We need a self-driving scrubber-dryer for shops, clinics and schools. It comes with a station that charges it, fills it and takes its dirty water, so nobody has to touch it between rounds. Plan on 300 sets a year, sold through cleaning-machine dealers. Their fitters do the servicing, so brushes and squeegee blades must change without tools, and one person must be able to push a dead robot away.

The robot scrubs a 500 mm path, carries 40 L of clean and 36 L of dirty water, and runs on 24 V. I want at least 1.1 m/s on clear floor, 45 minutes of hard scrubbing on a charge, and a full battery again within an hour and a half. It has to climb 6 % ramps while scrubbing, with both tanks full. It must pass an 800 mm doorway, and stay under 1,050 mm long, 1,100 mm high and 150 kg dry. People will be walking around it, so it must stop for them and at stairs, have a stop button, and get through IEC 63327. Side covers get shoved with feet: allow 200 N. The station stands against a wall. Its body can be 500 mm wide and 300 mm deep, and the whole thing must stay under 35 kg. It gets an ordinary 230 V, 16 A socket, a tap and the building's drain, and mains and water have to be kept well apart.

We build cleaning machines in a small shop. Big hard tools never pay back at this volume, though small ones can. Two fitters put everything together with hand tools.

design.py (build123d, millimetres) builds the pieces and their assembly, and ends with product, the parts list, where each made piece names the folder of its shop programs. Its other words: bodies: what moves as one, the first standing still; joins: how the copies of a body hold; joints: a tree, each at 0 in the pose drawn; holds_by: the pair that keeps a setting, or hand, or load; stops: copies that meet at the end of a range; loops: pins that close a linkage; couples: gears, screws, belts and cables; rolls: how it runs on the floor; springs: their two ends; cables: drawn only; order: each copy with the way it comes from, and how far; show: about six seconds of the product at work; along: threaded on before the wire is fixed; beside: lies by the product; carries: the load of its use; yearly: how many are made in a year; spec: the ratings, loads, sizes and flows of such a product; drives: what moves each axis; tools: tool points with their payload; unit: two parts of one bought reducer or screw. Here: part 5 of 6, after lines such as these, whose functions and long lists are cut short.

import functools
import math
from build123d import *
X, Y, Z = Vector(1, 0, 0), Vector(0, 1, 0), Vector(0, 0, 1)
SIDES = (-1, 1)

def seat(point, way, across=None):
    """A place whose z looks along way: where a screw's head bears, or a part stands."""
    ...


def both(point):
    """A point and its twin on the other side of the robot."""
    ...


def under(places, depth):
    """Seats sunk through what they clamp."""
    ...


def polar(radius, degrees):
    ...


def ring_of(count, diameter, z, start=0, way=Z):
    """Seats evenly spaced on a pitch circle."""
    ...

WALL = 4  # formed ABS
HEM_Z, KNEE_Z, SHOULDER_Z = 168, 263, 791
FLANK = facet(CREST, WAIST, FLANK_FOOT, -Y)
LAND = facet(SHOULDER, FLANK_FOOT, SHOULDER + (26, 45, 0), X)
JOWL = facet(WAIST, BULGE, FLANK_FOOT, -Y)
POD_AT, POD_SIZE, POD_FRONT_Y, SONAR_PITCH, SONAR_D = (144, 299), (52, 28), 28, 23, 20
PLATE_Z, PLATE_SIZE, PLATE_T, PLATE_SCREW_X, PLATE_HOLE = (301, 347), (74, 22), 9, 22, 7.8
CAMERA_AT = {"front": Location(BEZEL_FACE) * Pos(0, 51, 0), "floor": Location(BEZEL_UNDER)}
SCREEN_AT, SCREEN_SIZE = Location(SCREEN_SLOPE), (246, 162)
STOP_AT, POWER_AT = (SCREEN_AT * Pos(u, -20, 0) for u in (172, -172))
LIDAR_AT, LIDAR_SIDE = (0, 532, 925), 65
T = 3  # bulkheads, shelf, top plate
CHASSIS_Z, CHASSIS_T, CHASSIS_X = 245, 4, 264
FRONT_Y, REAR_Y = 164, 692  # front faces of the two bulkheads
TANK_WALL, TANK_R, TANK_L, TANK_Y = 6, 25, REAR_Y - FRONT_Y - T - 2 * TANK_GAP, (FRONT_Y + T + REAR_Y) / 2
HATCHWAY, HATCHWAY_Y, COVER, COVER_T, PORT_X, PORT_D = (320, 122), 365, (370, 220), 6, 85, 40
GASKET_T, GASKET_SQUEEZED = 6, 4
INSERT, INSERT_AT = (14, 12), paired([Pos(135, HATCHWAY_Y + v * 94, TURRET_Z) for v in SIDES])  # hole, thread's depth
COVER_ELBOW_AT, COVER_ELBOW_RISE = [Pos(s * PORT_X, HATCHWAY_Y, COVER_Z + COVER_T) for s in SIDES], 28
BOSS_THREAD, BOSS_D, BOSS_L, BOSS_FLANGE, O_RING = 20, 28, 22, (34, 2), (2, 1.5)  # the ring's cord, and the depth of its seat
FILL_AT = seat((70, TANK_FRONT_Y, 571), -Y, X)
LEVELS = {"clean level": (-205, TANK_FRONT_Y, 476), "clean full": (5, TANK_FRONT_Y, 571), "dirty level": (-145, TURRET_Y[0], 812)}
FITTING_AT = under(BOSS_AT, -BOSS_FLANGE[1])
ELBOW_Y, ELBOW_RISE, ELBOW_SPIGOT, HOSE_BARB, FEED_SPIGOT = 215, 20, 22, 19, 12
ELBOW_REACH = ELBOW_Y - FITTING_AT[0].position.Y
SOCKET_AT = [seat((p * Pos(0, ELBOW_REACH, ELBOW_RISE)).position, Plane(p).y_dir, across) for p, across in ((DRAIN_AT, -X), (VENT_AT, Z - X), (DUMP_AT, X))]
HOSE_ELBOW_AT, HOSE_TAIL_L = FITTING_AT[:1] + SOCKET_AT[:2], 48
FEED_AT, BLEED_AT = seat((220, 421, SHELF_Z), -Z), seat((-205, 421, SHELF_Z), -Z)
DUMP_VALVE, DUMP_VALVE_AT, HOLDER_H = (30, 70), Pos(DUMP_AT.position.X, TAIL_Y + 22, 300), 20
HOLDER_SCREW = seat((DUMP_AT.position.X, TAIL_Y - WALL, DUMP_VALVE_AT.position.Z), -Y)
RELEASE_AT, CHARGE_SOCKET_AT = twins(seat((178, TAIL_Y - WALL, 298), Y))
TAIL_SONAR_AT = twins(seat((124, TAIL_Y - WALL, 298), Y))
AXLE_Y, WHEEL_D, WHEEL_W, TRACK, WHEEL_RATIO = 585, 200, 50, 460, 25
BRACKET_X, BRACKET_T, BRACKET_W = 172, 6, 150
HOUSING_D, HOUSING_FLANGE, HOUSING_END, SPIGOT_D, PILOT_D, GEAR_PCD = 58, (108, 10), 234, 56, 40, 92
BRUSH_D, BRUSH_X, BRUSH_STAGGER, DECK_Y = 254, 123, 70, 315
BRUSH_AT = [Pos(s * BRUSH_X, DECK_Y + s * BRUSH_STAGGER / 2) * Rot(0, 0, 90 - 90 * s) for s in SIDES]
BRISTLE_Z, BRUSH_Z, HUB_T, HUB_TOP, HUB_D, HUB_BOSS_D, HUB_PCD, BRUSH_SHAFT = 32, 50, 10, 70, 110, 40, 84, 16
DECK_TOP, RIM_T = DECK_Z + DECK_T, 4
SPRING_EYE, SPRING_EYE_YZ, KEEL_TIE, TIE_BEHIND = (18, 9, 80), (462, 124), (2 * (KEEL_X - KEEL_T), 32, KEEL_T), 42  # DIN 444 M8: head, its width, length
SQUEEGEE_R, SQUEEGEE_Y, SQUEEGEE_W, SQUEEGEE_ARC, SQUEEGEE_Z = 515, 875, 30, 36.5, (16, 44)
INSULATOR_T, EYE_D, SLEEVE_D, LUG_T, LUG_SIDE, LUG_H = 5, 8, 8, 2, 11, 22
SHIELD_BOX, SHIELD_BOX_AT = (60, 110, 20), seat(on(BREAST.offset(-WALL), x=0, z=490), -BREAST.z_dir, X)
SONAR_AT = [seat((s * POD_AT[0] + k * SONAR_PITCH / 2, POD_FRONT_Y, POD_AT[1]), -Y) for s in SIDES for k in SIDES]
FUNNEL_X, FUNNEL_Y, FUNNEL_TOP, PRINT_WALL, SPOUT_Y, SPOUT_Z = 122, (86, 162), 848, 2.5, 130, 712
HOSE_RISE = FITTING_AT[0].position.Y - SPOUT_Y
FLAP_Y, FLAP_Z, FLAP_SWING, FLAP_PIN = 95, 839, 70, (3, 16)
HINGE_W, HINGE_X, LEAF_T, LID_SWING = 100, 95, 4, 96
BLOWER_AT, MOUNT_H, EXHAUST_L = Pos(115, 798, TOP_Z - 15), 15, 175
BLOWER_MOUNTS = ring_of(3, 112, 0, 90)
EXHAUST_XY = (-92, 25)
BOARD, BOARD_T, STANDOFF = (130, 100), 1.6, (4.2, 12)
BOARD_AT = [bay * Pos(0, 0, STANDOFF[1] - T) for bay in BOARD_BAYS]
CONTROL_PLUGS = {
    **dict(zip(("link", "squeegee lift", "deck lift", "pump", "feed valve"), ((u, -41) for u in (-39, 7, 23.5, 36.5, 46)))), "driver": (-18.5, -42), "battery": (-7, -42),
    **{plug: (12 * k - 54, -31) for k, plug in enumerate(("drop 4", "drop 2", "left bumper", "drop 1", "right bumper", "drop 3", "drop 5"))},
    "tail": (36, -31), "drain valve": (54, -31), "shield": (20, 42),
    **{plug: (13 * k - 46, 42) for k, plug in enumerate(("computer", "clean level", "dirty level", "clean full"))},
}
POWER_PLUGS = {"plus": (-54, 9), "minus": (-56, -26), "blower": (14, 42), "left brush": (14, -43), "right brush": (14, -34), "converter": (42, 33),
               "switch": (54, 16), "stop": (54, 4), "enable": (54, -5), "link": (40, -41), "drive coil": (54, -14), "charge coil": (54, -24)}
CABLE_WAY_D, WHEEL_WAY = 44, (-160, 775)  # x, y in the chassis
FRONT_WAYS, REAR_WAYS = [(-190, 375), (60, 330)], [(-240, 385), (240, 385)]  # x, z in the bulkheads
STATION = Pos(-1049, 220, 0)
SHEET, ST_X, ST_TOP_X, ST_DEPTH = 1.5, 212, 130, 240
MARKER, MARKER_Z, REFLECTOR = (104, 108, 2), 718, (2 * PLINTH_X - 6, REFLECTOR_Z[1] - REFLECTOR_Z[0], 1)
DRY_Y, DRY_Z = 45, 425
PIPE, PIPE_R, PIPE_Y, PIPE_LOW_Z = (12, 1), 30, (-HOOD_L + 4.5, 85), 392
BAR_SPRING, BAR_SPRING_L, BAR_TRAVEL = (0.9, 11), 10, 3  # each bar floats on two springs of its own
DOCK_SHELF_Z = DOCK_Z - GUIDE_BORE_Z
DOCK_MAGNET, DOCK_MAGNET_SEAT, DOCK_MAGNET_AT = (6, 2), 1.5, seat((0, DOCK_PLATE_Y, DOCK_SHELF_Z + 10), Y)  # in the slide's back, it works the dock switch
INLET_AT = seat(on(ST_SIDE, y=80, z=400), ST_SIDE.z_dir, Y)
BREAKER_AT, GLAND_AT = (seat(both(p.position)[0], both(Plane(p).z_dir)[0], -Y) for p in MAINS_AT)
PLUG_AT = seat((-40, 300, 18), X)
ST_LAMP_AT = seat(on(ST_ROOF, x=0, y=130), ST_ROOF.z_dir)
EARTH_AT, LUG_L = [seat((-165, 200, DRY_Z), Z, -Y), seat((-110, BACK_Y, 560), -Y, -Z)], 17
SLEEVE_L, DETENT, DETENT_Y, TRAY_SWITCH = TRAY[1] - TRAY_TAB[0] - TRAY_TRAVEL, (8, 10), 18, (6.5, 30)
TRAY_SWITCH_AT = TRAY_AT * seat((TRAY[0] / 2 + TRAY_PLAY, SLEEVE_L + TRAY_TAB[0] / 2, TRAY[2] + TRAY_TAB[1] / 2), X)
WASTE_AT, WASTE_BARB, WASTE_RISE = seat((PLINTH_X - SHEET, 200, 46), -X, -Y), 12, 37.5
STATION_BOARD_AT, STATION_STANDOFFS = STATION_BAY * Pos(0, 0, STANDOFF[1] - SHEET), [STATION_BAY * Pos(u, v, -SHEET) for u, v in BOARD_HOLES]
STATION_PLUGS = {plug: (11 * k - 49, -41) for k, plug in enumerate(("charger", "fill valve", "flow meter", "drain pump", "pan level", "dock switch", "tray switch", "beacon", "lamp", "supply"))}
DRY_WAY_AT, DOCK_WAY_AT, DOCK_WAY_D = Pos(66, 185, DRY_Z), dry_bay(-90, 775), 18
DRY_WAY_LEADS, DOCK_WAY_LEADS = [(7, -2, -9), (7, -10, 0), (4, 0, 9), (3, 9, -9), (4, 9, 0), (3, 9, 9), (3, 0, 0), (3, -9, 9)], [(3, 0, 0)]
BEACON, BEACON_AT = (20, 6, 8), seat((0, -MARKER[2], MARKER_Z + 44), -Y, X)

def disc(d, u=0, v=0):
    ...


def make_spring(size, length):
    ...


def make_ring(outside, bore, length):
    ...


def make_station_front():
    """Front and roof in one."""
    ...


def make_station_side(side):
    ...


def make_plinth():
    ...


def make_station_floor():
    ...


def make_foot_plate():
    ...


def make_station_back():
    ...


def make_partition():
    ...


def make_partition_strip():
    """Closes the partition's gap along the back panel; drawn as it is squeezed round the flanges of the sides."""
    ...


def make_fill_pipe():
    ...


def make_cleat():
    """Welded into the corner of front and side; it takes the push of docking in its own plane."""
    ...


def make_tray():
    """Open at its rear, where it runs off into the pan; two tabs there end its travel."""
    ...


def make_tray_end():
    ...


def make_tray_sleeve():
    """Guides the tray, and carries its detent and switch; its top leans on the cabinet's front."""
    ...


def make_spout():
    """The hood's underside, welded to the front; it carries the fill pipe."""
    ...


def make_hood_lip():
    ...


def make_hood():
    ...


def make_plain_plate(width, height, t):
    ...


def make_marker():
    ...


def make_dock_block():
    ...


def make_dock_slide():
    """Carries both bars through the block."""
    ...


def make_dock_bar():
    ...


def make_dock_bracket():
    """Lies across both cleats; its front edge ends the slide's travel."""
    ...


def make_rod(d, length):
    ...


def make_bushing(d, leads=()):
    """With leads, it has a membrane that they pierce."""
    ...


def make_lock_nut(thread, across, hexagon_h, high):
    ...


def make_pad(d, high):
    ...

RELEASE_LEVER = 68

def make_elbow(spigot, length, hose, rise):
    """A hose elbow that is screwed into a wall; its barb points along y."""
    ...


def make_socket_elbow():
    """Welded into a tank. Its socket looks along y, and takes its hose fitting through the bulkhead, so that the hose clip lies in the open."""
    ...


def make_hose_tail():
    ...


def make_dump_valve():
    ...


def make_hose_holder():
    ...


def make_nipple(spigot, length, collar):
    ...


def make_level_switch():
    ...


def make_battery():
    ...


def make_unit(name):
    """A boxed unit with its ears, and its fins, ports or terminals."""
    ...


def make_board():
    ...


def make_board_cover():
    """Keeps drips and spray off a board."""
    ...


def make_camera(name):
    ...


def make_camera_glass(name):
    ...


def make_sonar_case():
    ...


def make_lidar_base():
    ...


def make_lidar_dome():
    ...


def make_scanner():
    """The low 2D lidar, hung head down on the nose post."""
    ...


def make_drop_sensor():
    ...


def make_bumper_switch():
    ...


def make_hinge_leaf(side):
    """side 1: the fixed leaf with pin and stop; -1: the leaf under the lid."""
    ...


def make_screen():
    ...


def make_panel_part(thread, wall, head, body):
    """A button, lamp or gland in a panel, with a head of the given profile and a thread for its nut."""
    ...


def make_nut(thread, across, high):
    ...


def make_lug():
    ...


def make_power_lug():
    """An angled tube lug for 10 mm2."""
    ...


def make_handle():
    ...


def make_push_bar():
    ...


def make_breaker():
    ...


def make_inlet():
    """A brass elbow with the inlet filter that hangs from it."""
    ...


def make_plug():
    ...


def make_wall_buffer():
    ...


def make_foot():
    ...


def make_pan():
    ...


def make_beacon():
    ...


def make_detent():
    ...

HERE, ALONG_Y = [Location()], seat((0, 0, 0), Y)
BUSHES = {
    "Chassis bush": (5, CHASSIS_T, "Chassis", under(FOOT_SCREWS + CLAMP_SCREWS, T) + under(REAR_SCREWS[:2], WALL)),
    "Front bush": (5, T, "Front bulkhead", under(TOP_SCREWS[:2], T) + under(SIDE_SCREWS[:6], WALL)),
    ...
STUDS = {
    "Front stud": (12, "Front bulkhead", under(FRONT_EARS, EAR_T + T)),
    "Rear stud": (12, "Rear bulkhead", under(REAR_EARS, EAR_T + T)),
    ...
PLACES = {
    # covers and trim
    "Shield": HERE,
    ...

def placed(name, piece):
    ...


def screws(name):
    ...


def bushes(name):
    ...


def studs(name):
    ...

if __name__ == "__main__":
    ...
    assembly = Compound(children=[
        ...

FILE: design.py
        *placed("Fill elbow", make_elbow(BOSS_THREAD, BOSS_L, HOSE_BARB, HOSE_RISE)),  # Fill elbow
        *placed("Level switch", make_level_switch()),  # Level switch
        *placed("Drain elbow", make_socket_elbow()),  # Drain elbow
        *placed("Vent elbow", make_socket_elbow()),  # Vent elbow
        *placed("Feed nipple", make_nipple(FEED_SPIGOT, TANK_WALL, disc(FEED_SPIGOT + 12))),  # Feed nipple
        *placed("Hose tail", make_hose_tail()),  # Hose tail
        *placed("Dump valve", make_dump_valve()),  # Dump valve
        *placed("Hose holder", make_hose_holder()),  # Hose holder
        *placed("Drain cock", make_panel_part(16, CHASSIS_T, [(22, 0), (22, 24), (30, 25), (30, 36), (10, 37), (10, 46)], 20)),  # Drain cock
        *placed("Cock nut", make_nut(16, 22, 5)),  # Cock nut
        *placed("Battery", make_battery()),  # Battery
        *placed("Clamp pad", make_pad(12, 3)),  # Clamp pad
        *placed("Computer", make_unit("Computer")),  # Computer
        *placed("Drain valve", make_unit("Drain valve")),  # Drain valve
        *placed("Traction driver", make_unit("Traction driver")),  # Traction driver
        *placed("Contactor", make_unit("Contactor")),  # Contactor
        *placed("Converter", make_unit("Converter")),  # Converter
        *placed("Main fuse", make_unit("Main fuse")),  # Main fuse
        *placed("Tail box", make_unit("Tail box")),  # Tail box
        *placed("Shield box", make_plain_plate(*SHIELD_BOX)),  # Shield box
        *placed("Feed pump", make_unit("Feed pump")),  # Feed pump
        *placed("Feed valve", make_unit("Feed valve")),  # Feed valve
        *placed("Control board", make_board()),  # Control board
        *placed("Power board", make_board()),  # Power board
        *placed("Board cover", make_board_cover()),  # Board cover
        *placed("Cable bushing", make_bushing(CABLE_WAY_D)),  # Cable bushing
        *placed("Standoff", make_ring(STANDOFF[0], 3, STANDOFF[1])),  # Standoff
        *placed("Front camera", make_camera("front")),  # Front camera
        *placed("Front camera glass", make_camera_glass("front")),  # Front camera glass
        *placed("Floor camera", make_camera("floor")),  # Floor camera
        *placed("Floor camera glass", make_camera_glass("floor")),  # Floor camera glass
        *placed("Sonar", make_sonar_case()),  # Sonar
        *placed("Sonar face", make_rod(15, 3)),  # Sonar face
        *placed("Dock eye", make_rod(EYE_D - 0.1, 18)),  # Dock eye
        *placed("Long lamp", make_plain_plate(300, 5, 1.5)),  # Long lamp
        *placed("Short lamp", make_plain_plate(56, 5, 1.5)),  # Short lamp
        *placed("Lidar", make_lidar_base()),  # Lidar
        *placed("Lidar dome", make_lidar_dome()),  # Lidar dome
        *placed("Scanner", make_scanner()),  # Scanner
        *placed("Drop sensor", make_drop_sensor()),  # Drop sensor
        *placed("Bumper switch", make_bumper_switch()),  # Bumper switch
        *placed("Screen", make_screen()),  # Screen
        *placed("Stop button", make_panel_part(22, WALL, [(30, 0), (30, 8), (18, 9), (18, 16), (40, 18), (40, 24), (26, 29)], 34)),  # Stop button
        *placed("Power button", make_panel_part(22, WALL, [(28, 0), (28, 2), (20, 3), (20, 4)], 34)),  # Power button
        *placed("Release knob", make_panel_part(22, CHASSIS_T, [(28, 0), (28, 4), (10, 5), (10, 24), (32, 28), (32, 38), (24, 42)], 34)),  # Release knob
        *placed("Charging socket", make_panel_part(22, CHASSIS_T, [(28, 0), (28, 10), (26, 12)], 34)),  # Charging socket
        *placed("Button nut", make_nut(22, 28, 6)),  # Button nut
        *placed("Push bar", make_push_bar()),  # Push bar
        *placed("Hinge", make_hinge_leaf(1)),  # Hinge
        *placed("Hinge leaf", make_hinge_leaf(-1)),  # Hinge leaf
        *placed("Flap pin", make_rod(*FLAP_PIN)),  # Flap pin
        *placed("Plate sleeve", make_ring(SLEEVE_D, 5.3, WALL + INSULATOR_T)),  # Plate sleeve
        *placed("Bar sleeve", make_ring(SLEEVE_D, 5.3, BAR_SPRING_L + T)),  # Bar sleeve
        *placed("Power lug", make_power_lug()),  # Power lug
        *placed("Plate washer", make_ring(15, 5.3, LUG_T)),  # Plate washer
        *placed("Bracket nut", make_nut(8, 14, 6.5)),  # Bracket nut
        *placed("Unit nut", make_lock_nut(4, 7, 3.2, 5)),  # Unit nut
        *placed("Clevis nut", make_lock_nut(4, 7, 3.2, 5)),  # Clevis nut
        *placed("Mast nut", make_lock_nut(4, 7, 3.2, 5)),  # Mast nut
        *placed("Station front", make_station_front()),  # Station front
        *placed("Station left", make_station_side(-1)),  # Station left
        *placed("Station right", make_station_side(1)),  # Station right
        *placed("Plinth", make_plinth()),  # Plinth
        *placed("Station floor", make_station_floor()),  # Station floor
        *placed("Station back", make_station_back()),  # Station back
        *placed("Partition", make_partition()),  # Partition
        *placed("Spout", make_spout()),  # Spout
        *placed("Hood lip", make_hood_lip()),  # Hood lip
        *placed("Hood", make_hood()),  # Hood
        *placed("Foot plate", make_foot_plate()),  # Foot plate
        *placed("Dock bracket", make_dock_bracket()),  # Dock bracket
        *placed("Cleat", make_cleat()),  # Cleat
        *placed("Fill pipe", make_fill_pipe()),  # Fill pipe
        *placed("Reflector", make_plain_plate(*REFLECTOR)),  # Reflector
        *placed("Marker", make_marker()),  # Marker
        *placed("Dock block", make_dock_block()),  # Dock block
        *placed("Dock slide", make_dock_slide()),  # Dock slide
        *placed("Dock bar", make_dock_bar()),  # Dock bar
        *placed("Bar spring", make_spring(BAR_SPRING, BAR_SPRING_L)),  # Bar spring
        *placed("Tray", make_tray()),  # Tray
        *placed("Tray end", make_tray_end()),  # Tray end
        *placed("Tray sleeve", make_tray_sleeve()),  # Tray sleeve
        *placed("Waste elbow", make_elbow(BOSS_THREAD, 20, WASTE_BARB, WASTE_RISE)),  # Waste elbow
        *placed("Waste nut", make_nut(BOSS_THREAD, 26, 6)),  # Waste nut
        *placed("Handle", make_handle()),  # Handle
        *placed("Breaker", make_breaker()),  # Breaker
        *placed("Water inlet", make_inlet()),  # Water inlet
        *placed("Gland", make_panel_part(16, SHEET, [(21, 0), (21, 16), (14, 22)], 7)),  # Gland
        *placed("Mains plug", make_plug()),  # Mains plug
        *placed("Station lamp", make_panel_part(16, SHEET, [(19, 0), (19, 2), (12, 5)], 20)),  # Station lamp
        *placed("Panel nut", make_nut(16, 22, 5)),  # Panel nut
        *placed("Foot", make_foot()),  # Foot
        *placed("Dock bushing", make_bushing(DOCK_WAY_D, DOCK_WAY_LEADS)),  # Dock bushing
        *placed("Partition bushing", make_bushing(CABLE_WAY_D, DRY_WAY_LEADS)),  # Partition bushing
        *placed("Partition strip", make_partition_strip()),  # Partition strip
        *placed("Wall buffer", make_wall_buffer()),  # Wall buffer
        *placed("Earth stud", make_rod(4, 12)),  # Earth stud
        *placed("Earth washer", make_ring(8, 4.3, 0.5)),  # Earth washer
        *placed("Earth lug", make_lug()),  # Earth lug
        *placed("Earth nut", make_nut(4, 7, 3.2)),  # Earth nut
        *placed("Foot nut", make_nut(8, 13, 6.8)),  # Foot nut
        *placed("Station nut", make_lock_nut(4, 7, 3.2, 5)),  # Station nut
        *placed("Waste pan", make_pan()),  # Waste pan
        *placed("Charger", make_unit("Charger")),  # Charger
        *placed("Station supply", make_unit("Station supply")),  # Station supply
        *placed("Station board", make_board()),  # Station board
        *placed("Dock switch", make_bumper_switch()),  # Dock switch
        *placed("Dock magnet", make_rod(*DOCK_MAGNET)),  # Dock magnet
        *placed("Pan sensor", make_panel_part(16, T, [(20, 0), (20, 22)], 12)),  # Pan sensor
        *placed("Tray switch", make_rod(*TRAY_SWITCH)),  # Tray switch
        *placed("Tray detent", make_detent()),  # Tray detent
        *placed("Beacon", make_beacon()),  # Beacon
        *placed("Fill valve", make_unit("Fill valve")),  # Fill valve
        *placed("Drain pump", make_unit("Drain pump")),  # Drain pump
        *screws("Foot screw"),  # Foot screw
        *screws("Shelf screw"),  # Shelf screw
        *screws("Top screw"),  # Top screw
        *screws("Side screw"),  # Side screw
        *screws("Shield screw"),  # Shield screw
        *screws("Strip screw"),  # Strip screw
        *screws("Rear screw"),  # Rear screw
        *screws("Push bar screw"),  # Push bar screw
        *screws("Holder screw"),  # Holder screw
        *screws("Console screw"),  # Console screw
        *screws("Hanger screw"),  # Hanger screw
        *screws("Bumper screw"),  # Bumper screw
        *screws("Gear screw"),  # Gear screw
        *screws("Wheel screw"),  # Wheel screw
        *screws("Bracket screw"),  # Bracket screw
        *screws("Caster screw"),  # Caster screw
        *screws("Motor screw"),  # Motor screw
        *screws("Hub screw"),  # Hub screw
        *screws("Band screw"),  # Band screw
        *screws("Port screw"),  # Port screw
        *screws("Clevis screw"),  # Clevis screw
        *screws("Guide screw"),  # Guide screw
        *screws("Rod screw"),  # Rod screw
        *screws("Drop screw"),  # Drop screw
        *screws("Switch screw"),  # Switch screw
        *screws("Scanner screw"),  # Scanner screw
        *screws("Plate screw"),  # Plate screw
        *screws("Bezel screw"),  # Bezel screw
        *screws("Camera screw"),  # Camera screw
        *screws("Funnel screw"),  # Funnel screw
        *screws("Sill screw"),  # Sill screw
        *screws("Fascia screw"),  # Fascia screw
        *screws("Hinge screw"),  # Hinge screw
        *screws("Post screw"),  # Post screw
        *screws("Lid screw"),  # Lid screw
        *screws("Screen screw"),  # Screen screw
        *screws("Lidar screw"),  # Lidar screw
        *screws("Mount screw"),  # Mount screw
        *screws("Clamp screw"),  # Clamp screw
        *screws("Unit screw"),  # Unit screw
        *screws("Board screw"),  # Board screw
        *screws("Stand screw"),  # Stand screw
        *screws("Dock screw"),  # Dock screw
        *screws("Bar screw"),  # Bar screw
        *screws("Sleeve screw"),  # Sleeve screw
        *screws("Arm screw"),  # Arm screw
        *screws("Hood screw"),  # Hood screw
        *screws("Back screw"),  # Back screw
        *screws("Handle screw"),  # Handle screw
        *screws("Breaker screw"),  # Breaker screw
        *screws("Buffer screw"),  # Buffer screw
        *bushes("Chassis bush"),  # Chassis bush
        *bushes("Front bush"),  # Front bush
        *bushes("Tab bush"),  # Tab bush
        *bushes("Rear bush"),  # Rear bush
        *bushes("Shelf bush"),  # Shelf bush
        *bushes("Top bush"),  # Top bush
        *bushes("Carrier bush"),  # Carrier bush
        *bushes("Bracket bush"),  # Bracket bush
        *studs("Front stud"),  # Front stud
        *studs("Rear stud"),  # Rear stud
        *studs("Mast stud"),  # Mast stud
        *studs("Post stud"),  # Post stud
        *studs("Shelf stud"),  # Shelf stud
        *studs("Clevis stud"),  # Clevis stud
        *studs("Partition stud"),  # Partition stud
        *studs("Pump stud"),  # Pump stud
    ])


# ---------------------------------------------------------------- the product
PAINT, STATION_PAINT, POWDER = "#858891 paint", "#787b83 paint", "#1e1f22 paint"
BLACK, RED, GLOW, BRIGHT, DARK, NICKEL = "#1b1c1f plastic", "#b3202a rubber", "#ffd9d6 plastic", "stainless steel", "blackened steel", "#d9cdbd nickel"
STEEL, STAINLESS, TURNING, ALUMINIUM = "mild steel S235", "stainless steel 304", "stainless steel 303", "aluminium 6061-T6"
WHEEL_DRIVE = "brushless motor 24 V 200 W 3000 rpm with planetary gearbox 25:1, spring brake with hand release, and encoder"
BRUSH_DRIVE = "geared motor 24 V 150 W 200 rpm, sealed output"
ACTUATOR = "linear actuator 24 V 750 N, 75 mm stroke, self-locking, with potentiometer, end switches and bushed eyes"
BLOWER = "vacuum motor 24 V 400 W, two-stage bypass blower with silencer"
BRUSH = "disc brush 254 mm, PP bristle, with steel drive plate"
WHEEL, CASTER = "drive wheel 200x50, polyurethane on aluminium", "swivel castor 75 mm, 100 kg"
FRONT_CAMERA, FLOOR_CAMERA = "depth camera USB 5 V 2.5 W, 86 mm", "depth camera USB 5 V 2 W, 80 mm"
SONAR, LIDAR = "ultrasonic sensor 20 mm, 5 V", "3D lidar 360 degrees 12 V 6.5 W"
HINGE, FLOAT = "torque hinge 4.5 N m, 100 mm, with stop", "float shut-off cage M40x1.5 with ball and demister mesh"
COARSE = {2.5: 0.45, 3: 0.5, 4: 0.7, 5: 0.8, 6: 1, 8: 1.25}


def made(folder, material, finish, **more):
    return {"folder": folder, "material": material, "finish": finish, **more}


def bought(name, finish, grams, material=None, **more):
    return {"bought": name, "finish": finish, "grams": grams, **({"material": material} if material else {}), **more}


def tapped(places, d, depth, pitch=None):
    return [{"male": False, "d": d, "pitch": pitch or COARSE[d], "from": p.position, "to": (p * Pos(0, 0, -depth)).position} for p in places]


def threaded(d, length, pitch=None):
    return [{"male": True, "d": d, "pitch": pitch or COARSE[d], "from": [0, 0, 0], "to": [0, 0, -length]}]


def every(*names):
    """Copies by name: "Keel" is all of them, "Keel-2" that one, "Keel-1..2" a run."""
    copies = []
    for name in names:
        piece, _, numbers = (name, "", f"1..{len(PLACES[name])}") if name in PLACES else name.rpartition("-")
        first, _, last = numbers.partition("..")
        copies += [f"{piece}-{k}" for k in range(int(first), int(last or first) + 1)]
    return copies


def share(k, *names, parts=2):
    """The copies of each piece that belong to the k-th of several like units."""
    return [copy for name in names for n in [len(PLACES[name]) // parts] for copy in every(name)[k * n:(k + 1) * n]]


def axis_of(copy):
    piece, _, number = copy.rpartition("-")
    return Plane(PLACES[piece][int(number) - 1])


def joined(how, first, second):
    """Pairs copies off; the shorter list is shared out evenly."""
    a, b = every(first), every(second)
    return [[one, b[k * len(b) // len(a)], how] for k, one in enumerate(a)]


def put(way, travel, *names):
    return [{"put": every(*names), "from": way, "travel": travel}]


def led(path, *names):
    return [{"put": every(*names), "path": path}]


def first(*names):
    return [{"put": every(*names)}]


def driven(*names, travel=40, way=Z, along=()):
    """Puts copies in along one of their own axes, those that lie parallel in one step, with the other parts of their unit."""
    steps = {}
    for copy in every(*names):
        direction = axis_of(copy).from_local_coords(way) - axis_of(copy).origin
        steps.setdefault(tuple(round(v, 6) for v in direction), []).append(copy)
    return [{"put": copies + every(*along), "from": direction, "travel": travel} for direction, copies in steps.items()]


def clipped(*names):
    return driven(*names, travel=14, way=-X)


def pressed_in(sheet):
    """The rivet bushes and studs of a sheet, from behind."""
    names = [name for name, sizes in (BUSHES | STUDS).items() if sizes[-2] == sheet]
    return driven(*names, way=-Z, travel=16)


def group(name, *steps):
    return [{"group": name, "steps": [s for some in steps for s in some]}]


def fit(name, way, travel):
    return [{"put": ["@" + name], "from": way, "travel": travel}]


def hinge(name, on_body, moves, at, axis, **more):
    return {"name": name, "type": "hinge", "on": on_body, "moves": moves, "at": at, "axis": axis, **more}


def slide(name, on_body, moves, at, axis, travel, back=0):
    return {"name": name, "type": "slide", "on": on_body, "moves": moves, "at": at, "axis": axis, "range": [-back, travel]}


def wheel_drive_steps(k):
    out, name = SIDES[k] * X, HANDS[k] + " drive"
    one = lambda *names: share(k, *names)
    (inner_a, inner_b), (outer_a, outer_b) = one("Bearing inner"), one("Bearing outer")
    return [
        *group(name + " hub", first(*one("Housing")), put(out, 60, inner_a, outer_a), put(out, 50, *one("Inner spacer", "Outer spacer")), put(out, 40, inner_b, outer_b),
               put(out, 20, *one("Bore circlip")), put(out, 20, *one("Shaft seal")), put(out, 70, *one("Axle")), put(-out, 20, *one("Shaft circlip"))),
        *group(name, first(*one("Drive bracket")), put(-Z, 12, *one("Bracket nut")), put(Z, 12, *one("Bracket dowel")), fit(name + " hub", out, 30), put(-out, 50, *one("Gearbox", "Gear output", "Stator", "Rotor", "Brake", "Encoder")),
               driven(*one("Gear screw")), put(out, 70, *one("Wheel core", "Tyre")), driven(*one("Wheel screw"))),
        *fit(name, -Z, 220),
    ]


def guide_steps(k, way):
    return [*put(way, 30, f"Guide block-{k}", f"Guide block-{k + 1}"), *driven(f"Guide screw-{2 * k - 1}..{2 * k + 2}")]


def earth_steps(k):
    return [*driven(f"Earth stud-{k}", way=-Z, travel=15), *(step for name in ("washer", "lug", "nut") for step in driven(f"Earth {name}-{k}", travel=15))]


HANDS = ("left", "right")
AXLE = Vector(0, AXLE_Y, WHEEL_D / 2)
DOCK = every("Dock slide", "Dock magnet", "Guide rod-3..4", "Rod screw-3..4", "Guide clip-3..4")
BARS = {f"{name} bar": [*share(k, "Dock bar", "Bar screw", "Bar sleeve"), f"Power lug-{k + 3}", f"Plate washer-{k + 3}"] for k, name in enumerate(("lower", "upper"))}
SHIELD_OUT = [both(FLANK.z_dir), both(JOWL.z_dir), both(LAND.z_dir)]

LIVE, RETURN, EARTH, SIGNAL, HOSE, TUBE = "#b3202a rubber", "black rubber", "#9ab428 rubber", "#55585c rubber", "#26272b rubber", "#1c86e0 plastic"


def to(**moves):
    """The next corner of a run: only what changes."""
    return moves


def cable(d, finish, *stops, bend=4, place=Location()):
    """Straight runs joined by bends of so many diameters. A body's name among the corners hands the run over to that body."""
    body, bodies, corners = "frame", [], []
    for stop in stops:
        if isinstance(stop, str):
            body = stop
            continue
        corners.append(Vector(*(stop.get(k, v) for k, v in zip("xyz", corners[-1]))) if isinstance(stop, dict) else Vector(stop))
        bodies.append(body)
    corners = [(place * Pos(corner)).position for corner in corners]
    runs = [b - a for a, b in zip(corners, corners[1:])]
    ways = [run.normalized() for run in runs]
    cuts = [0, *(bend * d * math.tan(math.radians(a.get_angle(b)) / 2) for a, b in zip(ways, ways[1:])), 0]
    room = [min(1, run.length / (a + b or 1)) for run, a, b in zip(runs, cuts, cuts[1:])]
    through = [[bodies[0], corners[0], ways[0]]]
    for k in range(1, len(runs)):
        cut = cuts[k] * min(room[k - 1:k + 1])
        through += [[bodies[k], corners[k] - ways[k - 1] * cut, ways[k - 1]], [bodies[k], corners[k] + ways[k] * cut, ways[k]]]
    through.append([bodies[-1], corners[-1], ways[-1]])
    kept = [p for k, p in enumerate(through) if k in (0, len(through) - 1) or min((p[1] - through[j][1]).length for j in (k - 1, -1)) > 2]
    return {"d": d, "finish": finish, "through": kept}


def control(plug):
    return (BOARD_AT[0] * Pos(*CONTROL_PLUGS[plug], BOARD_T)).position


def power(plug):
    return (BOARD_AT[1] * Pos(*POWER_PLUGS[plug], BOARD_T)).position


def station(plug):
    return (STATION_BOARD_AT * Pos(*STATION_PLUGS[plug], BOARD_T)).position


def wet_lead(d, finish, plug, across, back, *stops):
    """From the station's board, behind the charger and down through the partition."""
    x, y, _ = DRY_WAY_AT.position
    return cable(d, finish, station(plug), to(y=y + 9 * back), (x + 9 * across, y + 9 * back, 500), to(z=DRY_Z - 30), *stops, place=STATION)


def reach(end, y):
    """The last two corners of a run that comes to its end along y."""
    return (end.X, y, end.Z), end


def hanging(end, y, z):
    """The first three corners of a run that leaves a board square, and falls out of its cover."""
    return [end, to(y=y), to(z=z)]


def plugged(place, depth, lead):
    """The last two corners of a run into the back of a unit."""
    return [(place * Pos(0, 0, -z)).position for z in (depth + lead, depth)]


def lane(way, across, up, y):
    """A place in the bundle that passes a cable way."""
    return way[0] + 9 * across, y, way[1] + 9 * up


def trunk(across, up):
    """From the front bay along the left of the battery to the rear bay."""
    return [lane(FRONT_WAYS[0], across, up, 215), lane(REAR_WAYS[0], across, up, 300)]


def barb_tip(place, hose, rise, within_by=0):
    return (place * Pos(0, hose / 2 + 26 - within_by, rise)).position


def lug_tip(k):
    return (PLACES["Power lug"][k] * Pos(LUG_SIDE, 0, LUG_H)).position


def float_tip(name):
    return (FITTING_AT[1 + list(LEVELS).index(name)] * Pos(0, 0, 12)).position


def shield_port(side, v):
    """The first two corners of a run out of the side of the shield's distributor."""
    return [(SHIELD_BOX_AT * Pos(side * (SHIELD_BOX[0] / 2 + lead), -v, SHIELD_BOX[2] / 2)).position for lead in (0, 18)]


def wheel_lead(d, finish, x, across, y, z, socket):
    """From the traction driver down through the chassis and forward to a socket on a wheel drive."""
    return cable(d, finish, (x, DRIVER_Y, DRIVER_Z), to(z=DRIVER_Z + 4 * d + 4), to(y=y), to(z=370), to(x=WHEEL_WAY[0] + across, z=290), to(z=z), *([to(x=-90, y=727)] * (socket[0] > 0)),
                 to(x=socket[0], y=727 if socket[0] > -60 else 690), to(y=AXLE_Y), to(z=socket[1]))


def coiled_hose():
    radius, turns, (x, y, z) = 37, 9, (254, 50, 185)
    inlet = STATION * INLET_AT * Pos(0, -112, 20)
    points = [[STATION.position + (x + polar(radius, a)[0], y - a / 30, z + polar(radius, a)[1] - a / 150), (polar(1, a)[1], 0.05, -polar(1, a)[0])] for a in range(-120, -360 * turns - 1, -60)]
    lead = [[STATION.position + (x - 4, y - 2, z + 45), (0.4, -0.45, -1)], [STATION.position + (x + 12, y - 10, z - 6), (0, 0.1, -1)]]
    return {"d": 8, "finish": TUBE, "through": [["frame", *p] for p in [[inlet.position, -Plane(inlet).y_dir], *lead, *points]]}


BAR_LEAD_X = PLATE_SCREW_X + LUG_SIDE
DRIVER_Y, DRIVER_Z = REAR_Y + T + 14, 392.5  # its upper row of sockets
STUD_Y, LEFT_WAY, LOW_WAY = REAR_Y + T + 73, REAR_WAYS[0], FRONT_WAYS[1]
CABLES = [
    # battery, contactors and charging plates, 10 mm2; the plates' leads have slack for the shield, and pass under the battery's way out
    cable(7, LIVE, (187, 602, 376), to(x=240), to(y=STUD_Y), (194, STUD_Y, 346)),
    cable(7, LIVE, (186, STUD_Y, 346), to(x=94)),
    cable(7, LIVE, (90, STUD_Y + 5, 314), to(y=802), (100, 802, 432), (100, 748, 432), (-10, 748, 432), (-45, DRIVER_Y + 10, 432), (-114, DRIVER_Y, 432), to(z=DRIVER_Z)),
    cable(7, RETURN, (187, 588, 394), to(x=240), to(y=745), (195, 738, 424), (-10, 738, 422), (-45, DRIVER_Y, 422), to(x=-101), to(z=DRIVER_Z)),
    cable(7, LIVE, lug_tip(1), to(y=82), to(x=-120), to(y=134, z=339), to(x=LOW_WAY[0]), to(y=205), (270, 300, 310), (280, 380, 228), to(y=770), (276, 800, 314), (194, STUD_Y, 314)),
    cable(7, RETURN, lug_tip(0), to(y=82), to(x=-120), to(y=134, z=330), to(x=LOW_WAY[0]), to(y=215), (268, 312, 300), (280, 388, 219), to(y=745), (280, 760, 300), (249, 760, 385), to(y=574), to(x=187)),
    cable(6, RETURN, *plugged(CHARGE_SOCKET_AT, CHASSIS_T + 34, 26)[::-1], (231, 790, 385), to(y=612), to(x=187)),
    # power board: its fused pair of 10 mm2, blower, brushes, converter, coils and buttons
    cable(7, LIVE, (190, STUD_Y, 350), to(z=400), to(x=205, y=712), to(x=170)),
    cable(7, LIVE, *hanging(power("plus"), 740, 444), to(x=0), (70, 712, 400), to(x=110)),
    cable(7, RETURN, *hanging(power("minus"), 729, 434), (-60, 758, 452), (231, 758, 452), (231, 735, 394), to(y=612), to(x=187)),
    cable(7, RETURN, *hanging(power("blower"), 750, 440), to(y=800), (-130, 790, 545), (BLOWER_AT.position.X - 30, 790, 560), to(y=BLOWER_AT.position.Y, z=608)),
    cable(6, RETURN, *hanging(power("left brush"), 727, 432), (-235, 770, 376), lane(LEFT_WAY, -1, -1, 740), to(y=290), "deck", BRUSH_AT[0].position + Z * 345, to(z=262)),
    cable(6, RETURN, *hanging(power("right brush"), 740, 425), (-215, 765, 376), lane(LEFT_WAY, 0, -1, 735), to(y=360), "deck", BRUSH_AT[1].position + Z * 345, to(z=262)),
    cable(4, RETURN, *hanging(power("converter"), 738, 446), to(y=772), (-60, 772, 470), (40, 745, 550), (115, DRIVER_Y, 550), to(z=526)),
    cable(3, SIGNAL, *hanging(power("drive coil"), 727, 440), to(y=765), (50, 765, 415), (80, 730, 385), to(z=360)),
    cable(4, SIGNAL, *hanging(power("charge coil"), 719, 436), (-210, 769, 436), (150, 769, 442), (180, 730, 385), to(z=360)),
    cable(3, SIGNAL, *hanging(power("enable"), 735, 425), (-204, DRIVER_Y, 412), to(z=DRIVER_Z)),
    cable(5, SIGNAL, *hanging(power("stop"), 744, 450), to(y=790), (-215, 790, 600), (-140, 775, 700), to(z=815), (-160, 770, 822), (STOP_AT * Pos(0, 0, -38)).position),
    cable(5, SIGNAL, *hanging(power("switch"), 751, 450), to(y=783), (-222, 780, 600), (-146, 760, 700), to(z=826), (-115, 735, 868), (165, 735, 868), (172, 765, 822), (POWER_AT * Pos(0, 0, -38)).position),
    # wheel drives: phases with Hall sensors, brakes, encoders, and the brakes' Bowden cables
    *[wheel_lead(7, RETURN, x, 5 * s, 779, 205, (s * 68, 142)) for s, x in ((-1, -150), (1, -138))],
    *[wheel_lead(4, SIGNAL, -162 - 6 * k, 9 - 6 * k, 767, 195 - 6 * k, socket) for k, socket in enumerate(((-31, 137), (31, 137), (-13, 133), (13, 133)))],
    *[cable(5, RETURN, *plugged(RELEASE_AT * Pos(s * 4, 0), CHASSIS_T + 34, 26 + 4 * s)[::-1], (-75 + 5 * s, 790, 290), (-70 + 5 * s, 760, 222 - 4 * s), (s * 42, 705, 222), (s * 42, 640, AXLE.Z + RELEASE_LEVER - 4), to(y=AXLE_Y + 4)) for s in SIDES],
    # from the front bay to the rear
    cable(6, SIGNAL, *hanging(control("link"), 132, 384), lane(FRONT_WAYS[0], -1, 1, 110), *trunk(-1, 1), to(y=726), (power("link").X, 726, 425), to(z=power("link").Z), power("link")),
    cable(4, SIGNAL, *hanging(control("driver"), 138, 392), lane(FRONT_WAYS[0], 1, 1, 122), *trunk(1, 1), to(y=718), to(z=420), (-192, DRIVER_Y, 420), to(z=DRIVER_Z)),
    cable(4, SIGNAL, *hanging(control("battery"), 138, 366), lane(FRONT_WAYS[0], 1, -1, 138), *trunk(1, -1)[:1], (-190, 300, 392), (-205, 480, 386), to(y=600), to(x=-177)),
    cable(5, RETURN, *hanging(control("squeegee lift"), 136, 375), lane(FRONT_WAYS[0], 1, 0, 134), *trunk(1, 0), to(y=745), to(x=-80), "squeegee actuator", (-60, 780, 340), to(x=-20)),
    cable(5, RETURN, (-145, 150, 443), to(z=415), lane(FRONT_WAYS[0], 0, 1, 125), *trunk(0, 1), to(y=725), (-258, 735, 450), (-250, 735, 600), (-70, 735, 622), (20, DRIVER_Y, 622), (165, DRIVER_Y, 575), to(z=526)),
    cable(5, SIGNAL, *hanging(control("tail"), 124, 357), lane(FRONT_WAYS[0], 0, -1, 124), to(y=215), lane(LEFT_WAY, 1, -1, 400), to(y=755), (-225, 822, 330), to(z=262), to(x=-195)),
    # to the deck's actuator, pump and valves
    cable(5, RETURN, *hanging(control("deck lift"), 136, 400), lane(LOW_WAY, -1, 1, 122), to(y=200), "deck actuator", (51, 234, 355), to(x=20)),
    cable(4, RETURN, *hanging(control("pump"), 138, 400), lane(LOW_WAY, 1, 0, 134), to(y=200), (190, 320, 330), (220, 358, 330), to(z=291)),
    cable(4, RETURN, *hanging(control("feed valve"), 138, 400), lane(LOW_WAY, 1, -1, 126), to(y=205), (220, 252, 321), to(z=300)),
    cable(4, RETURN, *hanging(control("drain valve"), 124, 400), (100, 112, 330), to(x=120)),
    # the shield's lamps and sensors meet in its distributor, whose trunk hangs in a loop long enough to set the shield down
    cable(7, SIGNAL, *hanging(control("shield"), 110, 420), (85, 104, 250), (-50, 70, 250), (-16, 50, 400), (SHIELD_BOX_AT * Pos(-16, SHIELD_BOX[1] / 2, SHIELD_BOX[2] / 2)).position),
    *[cable(4, SIGNAL, *shield_port(s, 45), (s * 80, 76, 540), (s * 92, 59.5, 540)) for s in SIDES],
    *[cable(4, SIGNAL, *shield_port(s, -40), (s * 45, 56, 400), (s * 78.5, 62, 320), to(y=32)) for s in SIDES],
    *[cable(3, SIGNAL, *shield_port(s, v), (s * (62 + v / 2), 70, 440), (p.position.X * 0.75, 96 + v / 4, 360), (p.position.X, 96, POD_AT[1]), to(y=POD_FRONT_Y + 22)) for s, v, p in zip((-1, -1, 1, 1), (15, -10, -10, 15), SONAR_AT)],
    cable(3, SIGNAL, (SHIELD_BOX_AT * Pos(0, SHIELD_BOX[1] / 2, SHIELD_BOX[2] / 2)).position, (0, 54, 400), to(z=PLATE_Z[1]), to(y=35)),
    # sensors of nose, tail and tanks
    cable(3, SIGNAL, *hanging(control("drop 1"), 124, 400), (25, 92, 280), to(z=125), (20, 88, 109.5), "bumper", (12, 72, 109.5), to(y=52.5)),
    *[cable(3, SIGNAL, *hanging(control(f"drop {k}"), 124, 410), (s * 100, 130, 280), (s * 66, 138, 160), to(z=91), (s * 100, 126, 91), (s * 150, 126, 91), (s * 169.5, 112, 91)) for k, s in zip((2, 3), SIDES)],
    *[cable(3, SIGNAL, *hanging(control(f"drop {k}"), 124, 405), (s * 96, 142, 270), (s * 100, 142, 150), (s * 205, 146, 130), to(z=93), (s * 225, 160, 93), to(x=s * 253.5)) for k, s in zip((4, 5), SIDES)],
    *[cable(3, SIGNAL, *hanging(control(f"{hand} bumper"), 124, 415), (s * 90, 124, 280), (s * 59, 140, 160), to(z=95), (s * 92, 108, 94), to(y=80)) for s, hand in zip(SIDES, HANDS)],
    cable(3, SIGNAL, (-140, 837, 258), to(y=848), to(x=-85), to(y=825), to(z=233), to(x=-205), to(y=772), to(x=-218.5)),
    cable(3, SIGNAL, (-150, 837, 262), to(y=852), (-85, 852, 262), (-80, 871.5, 262), to(x=80), (85, 830, 262), to(z=233), to(x=205), to(y=772), to(x=218.5)),
    cable(3, SIGNAL, (-135, 822, 269), to(z=298), *plugged(TAIL_SONAR_AT[0], 22, 16)),
    cable(3, SIGNAL, (-150, 822, 269), to(z=335), (-80, 871.5, 335), to(x=80), (100, 832, 320), *plugged(TAIL_SONAR_AT[1], 22, 22)),
    cable(4, SIGNAL, *hanging(control("clean level"), 108, 420), to(x=-100), (-185, 110, 420), *reach(float_tip("clean level"), 132)),
    cable(4, SIGNAL, *hanging(control("clean full"), 108, 414), to(y=84), to(z=571), *reach(float_tip("clean full"), 110)),
    cable(4, SIGNAL, *hanging(control("dirty level"), 110, 414), to(y=82), (-20, 100, 660), (-70, 130, 690), to(y=170.5), (-145, 170.5, 750), *reach(float_tip("dirty level"), 170.5)),
    # computer: CAN, cameras with slack for the shield, scanner, lidar and screen
    cable(4, SIGNAL, *hanging(control("computer"), 108, 410), to(x=-56), to(y=150), to(z=443)),
    cable(4, SIGNAL, (-76, 150, 567), to(z=740), (-110, 128, 740), (-105, 112, 600), (-45, 92, 600), (-45, 100, 742), *plugged(CAMERA_AT["floor"], 16, 40)),
    cable(4, SIGNAL, (-90, 150, 567), to(z=750), (-122, 134, 750), (-115, 120, 590), (-58, 100, 590), (-60, 101, 754), *plugged(CAMERA_AT["front"], 22, 19)),
    cable(4, SIGNAL, (-70, 150, 443), to(z=410), (-10, 100, 300), to(z=214)),
    cable(6, SIGNAL, (-110, 150, 443), to(z=425), to(y=126, z=375), lane(FRONT_WAYS[0], 0, 0, 126), *trunk(0, 0), to(y=826), (-132, 826, 700), to(z=822), (-140, 640, 850), (-130, 556, 935), to(x=-LIDAR_SIDE / 2)),
    cable(6, SIGNAL, (-124, 150, 443), to(z=430), to(y=106, z=402), to(x=-150, z=375), lane(FRONT_WAYS[0], -1, 0, 114), *trunk(-1, 0), to(y=815), (-142, 812, 700), to(z=800), *plugged(SCREEN_AT * Pos(110, 0, 0), WALL + 22, 34)),
    # hoses: suction, blower, exhaust, fill, drain, vent, the two for draining by hand, and feed
    cable(38, HOSE, barb_tip(COVER_ELBOW_AT[0], 32, COVER_ELBOW_RISE), to(y=490), (-HINGE_X, 560, 875), (-PORT_X, 680, 826), (-PORT_X, 828, 812), (-PORT_X, 836, 560), (0, 848, 300), to(z=230), "squeegee", (0, SQUEEGEE_Y, 120), to(z=94), bend=3.3),
    cable(38, HOSE, barb_tip(COVER_ELBOW_AT[1], 32, COVER_ELBOW_RISE), to(y=490), (HINGE_X, 560, 875), *reach(BLOWER_AT.position + (0, -45, 44), 690)),
    cable(38, HOSE, BLOWER_AT.position + (*EXHAUST_XY, -EXHAUST_L), to(z=560), (55, 824, 440), to(z=205)),
    cable(24, HOSE, (FILL_AT.position.X, SPOUT_Y, SPOUT_Z), barb_tip(HOSE_ELBOW_AT[0], HOSE_BARB, HOSE_RISE)),
    cable(24, HOSE, barb_tip(HOSE_ELBOW_AT[1], HOSE_BARB, HOSE_RISE), to(z=365)),
    cable(24, HOSE, barb_tip(HOSE_ELBOW_AT[2], HOSE_BARB, HOSE_RISE), (-208, SPOUT_Y, 580), (-234, 148, 470), (-236, 150, 345), (-180, 150, 250), to(z=HEM_Z + 5), bend=3.3),
    cable(24, HOSE, (SOCKET_AT[2] * Pos(0, 0, HOSE_TAIL_L)).position, to(y=DUMP_VALVE_AT.position.Y), DUMP_VALVE_AT.position + Z * DUMP_VALVE[1] / 2, bend=3.3),
    cable(10, TUBE, BLEED_AT.position - Z * 24, to(z=CHASSIS_Z + 20)),
    cable(10, TUBE, FEED_AT.position - Z * 24, to(z=315)),
    cable(10, TUBE, (220, 399, 315), to(z=357), to(y=278), to(z=283)),
    cable(10, TUBE, (189, 253, 259), to(x=140), (60, 203, 290), (-BRUSH_X, 214, 290), "deck", to(z=DECK_TOP + 24)),
    cable(10, TUBE, (189, 271, 259), to(x=40), (40, 416, 300), to(x=BRUSH_X), "deck", to(z=DECK_TOP + 24)),
    # station: mains cord, breaker to charger and supply, earth, the board's leads, bars and water
    cable(7, RETURN, (GLAND_AT * Pos(0, 0, 22)).position, (-255, 135, 461), (-281, 160, 409), (-272, 180, 339), (-262, 200, 280), (-284, 225, 195), (-272, 240, 125), (-296, 255, 72),
          (-238, 262, 38), (-180, 268, 52), (-110, 300, PLUG_AT.position.Z), PLUG_AT.position, bend=12, place=STATION),
    cable(7, RETURN, (GLAND_AT * Pos(0, 0, -8.5)).position, (-120, 130, 442), (-112, 130, 502), BREAKER_AT.position, place=STATION),

    cable(5, RETURN, (BREAKER_AT * Pos(-4.5, 0, 0)).position, (-140, 134.5, 508), (-135, 90, 508), to(x=-90), place=STATION),
    cable(4, RETURN, (BREAKER_AT * Pos(0, 5, 0)).position, (-155, 138, 520), (-160, 165, 480), to(z=445), to(x=-130), place=STATION),
    cable(3, EARTH, (BREAKER_AT * Pos(5, 0, 0)).position, (-155, 125, 508), (-160, 110, 470), *[(EARTH_AT[0] * Pos(u, 0, 2.9)).position for u in (70, LUG_L)], place=STATION),
    cable(3, EARTH, (BREAKER_AT * Pos(0, -5, 0)).position, (-150, 135, 500), (-135, 200, 478), *[(EARTH_AT[1] * Pos(u, 0, 2.9)).position for u in (70, LUG_L)], place=STATION),
    cable(4, RETURN, station("supply"), to(y=185), to(z=DRY_Z + 36), place=STATION),
    cable(3, SIGNAL, station("charger"), to(y=84), to(x=72), to(y=60), to(z=751), place=STATION),
    cable(3, SIGNAL, station("lamp"), to(y=110), (0, 140, 860), (ST_LAMP_AT * Pos(0, 0, -21.5)).position, place=STATION),
    cable(3, SIGNAL, station("beacon"), to(y=85), (-90, 85, 775), to(y=22), (0, 22, BEACON_AT.position.Z), to(y=6), place=STATION),
    cable(7, LIVE, (64, 131.5, 480), (64, 176, 480), to(z=PLATE_Z[1] + 5), (BAR_LEAD_X, 110, PLATE_Z[1] + 5), "dock", to(y=30, z=PLATE_Z[1]), lug_tip(3) - STATION.position, place=STATION),
    cable(7, RETURN, (52, 131.5, 500), (56, 185, 500), to(z=330), (-BAR_LEAD_X, 150, 286), to(y=55), "dock", to(y=15, z=PLATE_Z[0]), lug_tip(2) - STATION.position, place=STATION),
    wet_lead(4, RETURN, "fill valve", 0, 1, (50, 165, 380), (30, 165, 380)),
    wet_lead(3, SIGNAL, "flow meter", 1, -1, (60, 135, 372), (30, 135, 372)),
    wet_lead(4, RETURN, "drain pump", 1, 0, (170, 150, 330), to(z=245)),
    wet_lead(3, SIGNAL, "pan level", 1, 1, (40, 190, 345), (-99, 130, 345), to(y=62), to(z=DOCK_SHELF_Z + 12)),
    wet_lead(3, SIGNAL, "dock switch", 0, 0, (55, 160, 338), (0, 120, 338), to(y=95), (0, 82, DOCK_SHELF_Z + 6), to(y=65)),
    wet_lead(3, SIGNAL, "tray switch", -1, 1, (40, 200, 260), *plugged(TRAY_SWITCH_AT * Rot(180, 0, 0), TRAY_SWITCH[1], 30)),
    cable(8, TUBE, (INLET_AT * Pos(0, 0, -18)).position, (125, 80, 392), (110, 226, 392), (0, 226, PIPE_LOW_Z), to(y=191), place=STATION),
    cable(14, TUBE, (0, 109, PIPE_LOW_Z), to(y=PIPE_Y[1]), place=STATION),
    cable(16, HOSE, (0, 158, 78), to(z=315), to(x=103), to(z=261), place=STATION),
    cable(16, HOSE, (103, 122, 261), to(z=316), (171, 200, 316), barb_tip(WASTE_AT, WASTE_BARB, WASTE_RISE), place=STATION),
    coiled_hose(),
]

product = {
    "name": "Autonomous floor scrubber with service station",
    "yearly": 300,
    "pieces": {
        # covers and trim
        "Shield": made("shield", "ABS", PAINT),
        "Left panel": made("left_panel", "ABS", PAINT),
        "Right panel": made("right_panel", "ABS", PAINT),
        "Rear cover": made("rear_cover", "ABS", PAINT),
        "Lid": made("lid", "ABS", PAINT),
        "Lid brace": made("lid_brace", "aluminium 5052-H32", "aluminium"),
        "Console": made("console", "ABS", PAINT),
        "Bumper": made("bumper", "ABS", PAINT),
        "Left skirt": made("left_skirt", "ABS", PAINT),
        "Right skirt": made("right_skirt", "ABS", PAINT),
        "Skirt screw": bought("knurled thumb screw DIN 653 M4x8 A2", DARK, 6, STAINLESS, threads=threaded(4, 8)),
        "Bezel": made("bezel", "PA12", "#33353a paint"),
        "Bezel face": made("bezel_face", "aluminium 5052-H32", "#dfe2e8 paint"),
        "Left pod": made("left_pod", "PA12", PAINT),
        "Right pod": made("right_pod", "PA12", PAINT),
        "Left liner": made("left_liner", "ABS", "#26272b plastic"),
        "Right liner": made("right_liner", "ABS", "#26272b plastic"),
        "Hatch": made("hatch", "ABS", PAINT),
        "Long light": made("long_light", "acrylic", GLOW),
        "Short light": made("short_light", "acrylic", GLOW),
        "Shoulder strip": made("shoulder_strip", "ABS", BLACK),
        "Lower plate": made("lower_plate", "copper", NICKEL),
        "Upper plate": made("upper_plate", "copper", NICKEL),
        "Insulator": made("insulator", "acetal (POM)", BLACK),
        "Funnel": made("funnel", "ABS", BLACK),
        "Flap": made("flap", "PA12", BLACK),
        "Fascia": made("fascia", "steel DC01", "#2b2c30 paint"),
        # frame and tanks
        "Chassis": made("chassis", STEEL, POWDER),
        "Keel": made("keel", STEEL, POWDER),
        "Keel tie": made("keel_tie", STEEL, POWDER),
        "Nose post": made("nose_post", STEEL, POWDER),
        "Nose plate": made("nose_plate", STEEL, POWDER),
        "Front bulkhead": made("front_bulkhead", STEEL, POWDER),
        "Rear bulkhead": made("rear_bulkhead", STEEL, POWDER),
        "Shelf": made("shelf", STEEL, POWDER),
        "Top plate": made("top_plate", STEEL, POWDER),
        "Mast": made("mast", STEEL, POWDER),
        "Hinge post": made("hinge_post", STEEL, POWDER),
        "Skirt hanger": made("skirt_hanger", STEEL, POWDER),
        "Rib": made("rib", STEEL, POWDER),
        "Battery stop": made("battery_stop", STEEL, POWDER),
        "Battery rail": made("battery_rail", STEEL, POWDER),
        "Battery clamp": made("battery_clamp", STEEL, POWDER),
        "Carrier": made("carrier", STEEL, POWDER),
        "Drive bracket": made("drive_bracket", STEEL, POWDER),
        "Bracket dowel": {"bought": "ISO2338 6x10"},
        "Guide block": made("guide_block", "acetal (POM)", BLACK),
        "Guide rod": made("guide_rod", TURNING, BRIGHT),
        "Guide spring": made("guide_spring", STAINLESS, BRIGHT),
        "Clean tank": made("clean_tank", "HDPE", "#d9dde0 plastic"),
        "Dirty tank": made("dirty_tank", "HDPE", "#4a4e55 plastic"),
        "Tank cover": made("tank_cover", "acrylic", "clear"),
        "Baffle": made("baffle", "acrylic", "clear"),
        "Tank gasket": made("tank_gasket", "foam", "black rubber"),
        "Tank pad": bought("self-adhesive EPDM foam pad 60x25", "black rubber", 2, "foam"),
        # wheel drives and caster
        "Housing": made("housing", ALUMINIUM, "aluminium"),
        "Axle": made("axle", "steel C45", "zinc steel"),
        "Inner spacer": made("inner_spacer", ALUMINIUM, "aluminium"),
        "Outer spacer": made("outer_spacer", ALUMINIUM, "aluminium"),
        "Bearing inner": {"bought": "BEARING 6005"},
        "Bearing outer": {"bought": "BEARING 6005"},
        "Bore circlip": bought("circlip DIN 472 47x1.75", DARK, 7, "spring steel", flexible=True),
        "Shaft circlip": bought("circlip DIN 471 25x1.2", DARK, 2, "spring steel", flexible=True),
        "Shaft seal": bought("shaft seal 30x47x7 NBR", "black rubber", 12, "rubber NBR"),
        "Gearbox": bought(WHEEL_DRIVE, "aluminium", 950, threads=tapped(ring_of(4, GEAR_PCD, BRACKET_X, 45), 6, 12)),
        "Gear output": bought(WHEEL_DRIVE, BRIGHT, 380),
        "Stator": bought(WHEEL_DRIVE, BLACK, 850),
        "Rotor": bought(WHEEL_DRIVE, BRIGHT, 320),
        "Brake": bought(WHEEL_DRIVE, DARK, 380),
        "Encoder": bought(WHEEL_DRIVE, BLACK, 70),
        "Wheel core": bought(WHEEL, "aluminium", 900, "aluminium A356"),
        "Tyre": bought(WHEEL, "#55585c rubber", 600, "TPU"),
        "Caster plate": bought(CASTER, "zinc steel", 220),
        "Caster fork": bought(CASTER, "zinc steel", 330),
        "Caster wheel": bought(CASTER, "#55585c rubber", 260),
        # brush deck
        "Deck": made("deck", STAINLESS, BRIGHT),
        "Rim": made("rim", STAINLESS, BRIGHT),
        "Tower base": made("tower_base", STAINLESS, BRIGHT),
        "Tower cheek": made("tower_cheek", STAINLESS, BRIGHT),
        "Splash skirt": made("splash_skirt", "rubber NR", RED, flexible=True),
        "Skirt band": made("skirt_band", STAINLESS, BRIGHT),
        "Link": made("link", STAINLESS, BRIGHT),
        "Pivot pin": made("pivot_pin", TURNING, BRIGHT),
        "Clevis pin": made("clevis_pin", TURNING, BRIGHT),
        "High clevis": made("high_clevis", "aluminium 6063-T6", "aluminium"),
        "Low clevis": made("low_clevis", "aluminium 6063-T6", "aluminium"),
        "Deck spring": made("deck_spring", STAINLESS, BRIGHT),
        "Spring eye": bought("eye bolt DIN 444 B M8x80 A2", BRIGHT, 36, STAINLESS, threads=[{**t, "from": [0, 0, -12]} for t in threaded(8, SPRING_EYE[2])]),
        "Eye nut": {"bought": "ISO4032 M8"},
        "Brush hub": made("brush_hub", ALUMINIUM, "aluminium"),
        "Pivot bush": bought("flanged polymer bush 12x14x5", "#d8d0a8 plastic", 1, "acetal (POM)"),
        "Pivot clip": {"bought": "DIN6799 8"},
        "Clevis clip": {"bought": "DIN6799 8"},
        "Guide clip": {"bought": "DIN6799 8"},
        "Actuator": bought(ACTUATOR, "aluminium", 850),
        "Actuator rod": bought(ACTUATOR, BRIGHT, 200),
        "Brush motor": bought(BRUSH_DRIVE, BLACK, 4000, threads=tapped(ring_of(4, 90, DECK_TOP + 12, 45), 6, 12)),
        "Brush shaft": bought(BRUSH_DRIVE, BRIGHT, 220, threads=tapped([seat((0, 0, BRUSH_Z + 0.3), -Z)], 6, 17)),
        "Drive pin": bought("grooved pin ISO 8740 8x20 A2", BRIGHT, 8, STAINLESS),
        "Magnet": {"bought": "MAGNET 20x5"},
        "Hub washer": bought("washer DIN 440 M6 A2", BRIGHT, 5, STAINLESS),
        "Brush": bought(BRUSH, "#2f3338 plastic", 850, "PP"),
        "Brush plate": bought(BRUSH, "zinc steel", 95, STEEL),
        "Nozzle": bought("hose nipple M8x1, 8 mm", "brass", 12, "brass C360", threads=threaded(8, 9, 1)),
        "Nozzle nut": {"bought": "ISO4035 M8x1"},
        # squeegee
        "Lift arm": made("lift_arm", STAINLESS, BRIGHT),
        "Swing tube": made("swing_tube", STAINLESS, BRIGHT),
        "Swing pin": made("swing_pin", STAINLESS, BRIGHT),
        "Swing peg": made("swing_peg", STAINLESS, BRIGHT),
        "Peg stay": made("peg_stay", STAINLESS, BRIGHT),
        "Swing plate": made("swing_plate", STAINLESS, BRIGHT),
        "Squeegee carrier": made("squeegee_carrier", STAINLESS, BRIGHT),
        "Squeegee": made("squeegee", ALUMINIUM, "aluminium"),
        "Front blade": made("front_blade", "rubber NR", RED, flexible=True),
        "Rear blade": made("rear_blade", "rubber NR", RED, flexible=True),
        "Front band": made("front_band", STAINLESS, BRIGHT),
        "Rear band": made("rear_band", STAINLESS, BRIGHT),
        "Suction port": made("suction_port", "PA12", BLACK),
        "Centring spring": made("centring_spring", STAINLESS, BRIGHT),
        "Swing bush": bought("flanged polymer bush 12x14x10", "#d8d0a8 plastic", 1, "acetal (POM)"),
        "Swing clip": {"bought": "DIN6799 8"},
        "Spring anchor": bought("grooved spring pin DIN 1469 6x25 A2", BRIGHT, 5, STAINLESS),
        "Squeegee knob": bought("star knob M8x20", "#e0c040 plastic", 30, threads=threaded(8, 20)),
        "Blade screw": bought("knurled thumb screw DIN 464 M5x12 A2", BRIGHT, 15, STAINLESS, threads=threaded(5, 12)),
        "End roller": bought("wall roller 70 mm, bore 8", "#9ea2aa plastic", 65, "PA6"),
        "Trail wheel": bought("wheel 40 mm, bore 8", "#55585c plastic", 25, "PA6"),
        "Shoulder screw": bought("shoulder screw ISO 7379 8x25 M6 A2", BRIGHT, 17, STAINLESS, threads=threaded(6, 11)),
        "Roll screw": bought("shoulder screw 8x8 M6 A2", BRIGHT, 10, STAINLESS, threads=threaded(6, 11)),
        "Roll washer": {"bought": "ISO7089 M8"},
        "Trail washer": {"bought": "ISO7089 M6"},
        "Trail nut": {"bought": "ISO4035 M6"},
        # water and air
        "Blower": bought(BLOWER, DARK, 1900, threads=tapped(BLOWER_MOUNTS, 5, 9)),
        "Impeller": bought(BLOWER, "aluminium", 600),
        "Blower mount": bought("anti-vibration mount 20x15 M5", "black rubber", 14, threads=threaded(5, 7) + tapped([Pos(0, 0, MOUNT_H)], 5, 7)),
        "Cover elbow": bought("hose elbow M40x1.5, 32 mm", BLACK, 60, "PP", threads=threaded(PORT_D, COVER_T + 10, 1.5)),
        "Cover ring": {"bought": "ORING 40x2"},
        "Strainer": bought("strainer basket M40x1.5", "#d9dde0 plastic", 110, "PP", threads=tapped(HERE, PORT_D, 10, 1.5)),
        "Float cage": bought(FLOAT, "#d9dde0 plastic", 50, "PP", threads=tapped(HERE, PORT_D, 10, 1.5)),
        "Float ball": bought(FLOAT, "#e0c040 plastic", 10, "PP", rattles=True),
        "Cover knob": bought("star knob M6x16", "#e0c040 plastic", 16, threads=threaded(6, 16)),
        "Tank insert": bought("blind spin-weld insert M6 with brass thread", BLACK, 8, "HDPE", threads=tapped([Pos(0, 0, GASKET_SQUEEZED)], 6, INSERT[1])),
        "Tank boss": bought("spin-weld boss M20x1.5", BLACK, 8, "HDPE", threads=tapped([Pos(0, 0, BOSS_FLANGE[1])], BOSS_THREAD, BOSS_L + BOSS_FLANGE[1], 1.5)),
        "Boss ring": {"bought": "ORING 20x2"},
        "Fill elbow": bought("swivel hose elbow M20x1.5, 19 mm", BLACK, 22, "PP", threads=threaded(BOSS_THREAD, BOSS_L, 1.5)),
        "Level switch": bought("float switch M20x1.5, 24 V", BLACK, 30, "PP", threads=threaded(BOSS_THREAD, BOSS_L + BOSS_FLANGE[1], 1.5)),
        "Drain elbow": bought("weld-in elbow with socket M20x1.5", BLACK, 24, "HDPE", threads=tapped([seat((0, ELBOW_REACH, ELBOW_RISE), Y)], BOSS_THREAD, BOSS_L + 2, 1.5)),
        "Vent elbow": bought("weld-in elbow with socket M20x1.5", BLACK, 24, "HDPE", threads=tapped([seat((0, ELBOW_REACH, ELBOW_RISE), Y)], BOSS_THREAD, BOSS_L + 2, 1.5)),
        "Feed nipple": bought("spin-weld hose nipple, 8 mm", BLACK, 4, "HDPE"),
        "Hose tail": bought("hose tail M20x1.5, 19 mm", BLACK, 14, "PP", threads=threaded(BOSS_THREAD, BOSS_L, 1.5)),
        "Dump valve": bought("hand ball valve for 19 mm hose", "#e0c040 plastic", 45, "PP"),
        "Hose holder": bought("pipe clip 30 mm with M5 insert", BLACK, 8, "PP", threads=tapped([DUMP_VALVE_AT.inverse() * p for p in under([HOLDER_SCREW], WALL)], 5, 6.5)),
        "Drain cock": bought("drain cock M16x1.5 for 8 mm hose", "#e0c040 plastic", 30, "PP", threads=threaded(16, 14, 1.5)),
        "Cock nut": bought("lock nut M16x1.5", "brass", 7, "brass C360", threads=tapped([Pos(0, 0, 5)], 16, 5, 1.5)),
        # electrics
        "Battery": bought("LiFePO4 battery 24 V 50 Ah with protection, thermistor and 80 A fuse", "#2d4f86 paint", 14000),
        "Clamp pad": {"bought": "FOOT 12x3"},
        "Computer": bought("navigation computer 12 V 25 W with IMU, Wi-Fi and 4G", DARK, 900),
        "Drain valve": bought("motorised ball valve DN15 24 V 5 W, shut without power", "#2d4f86 plastic", 420),
        "Traction driver": bought("dual brushless servo driver 24 V 2 x 30 A, CAN, with enable input and brake outputs", DARK, 520),
        "Contactor": bought("sealed DC contactor 100 A with terminal boots, coil 24 V 3 W with diode", BLACK, 380),
        "Converter": bought("DC converter 24 V to 12 V 120 W", "aluminium", 300),
        "Main fuse": bought("covered fuse holder with MIDI fuse 50 A 32 V", BLACK, 45),
        "Tail box": bought("passive sensor distributor 24 V, 4 sockets M8, IP67", BLACK, 70),
        "Shield box": bought("passive sensor distributor 24 V, 10 sockets M8, IP67, with plug-in trunk", BLACK, 120),
        "Feed pump": bought("diaphragm pump 24 V 15 W, 0.2 to 1.5 L/min, with inlet strainer", BLACK, 520),
        "Feed valve": bought("solenoid valve 24 V 5 W, two outlets", BLACK, 140),
        "Control board": made("control_board", "FR4", "green"),
        "Power board": made("power_board", "FR4", "green"),
        "Board cover": made("board_cover", "ABS V0", BLACK),
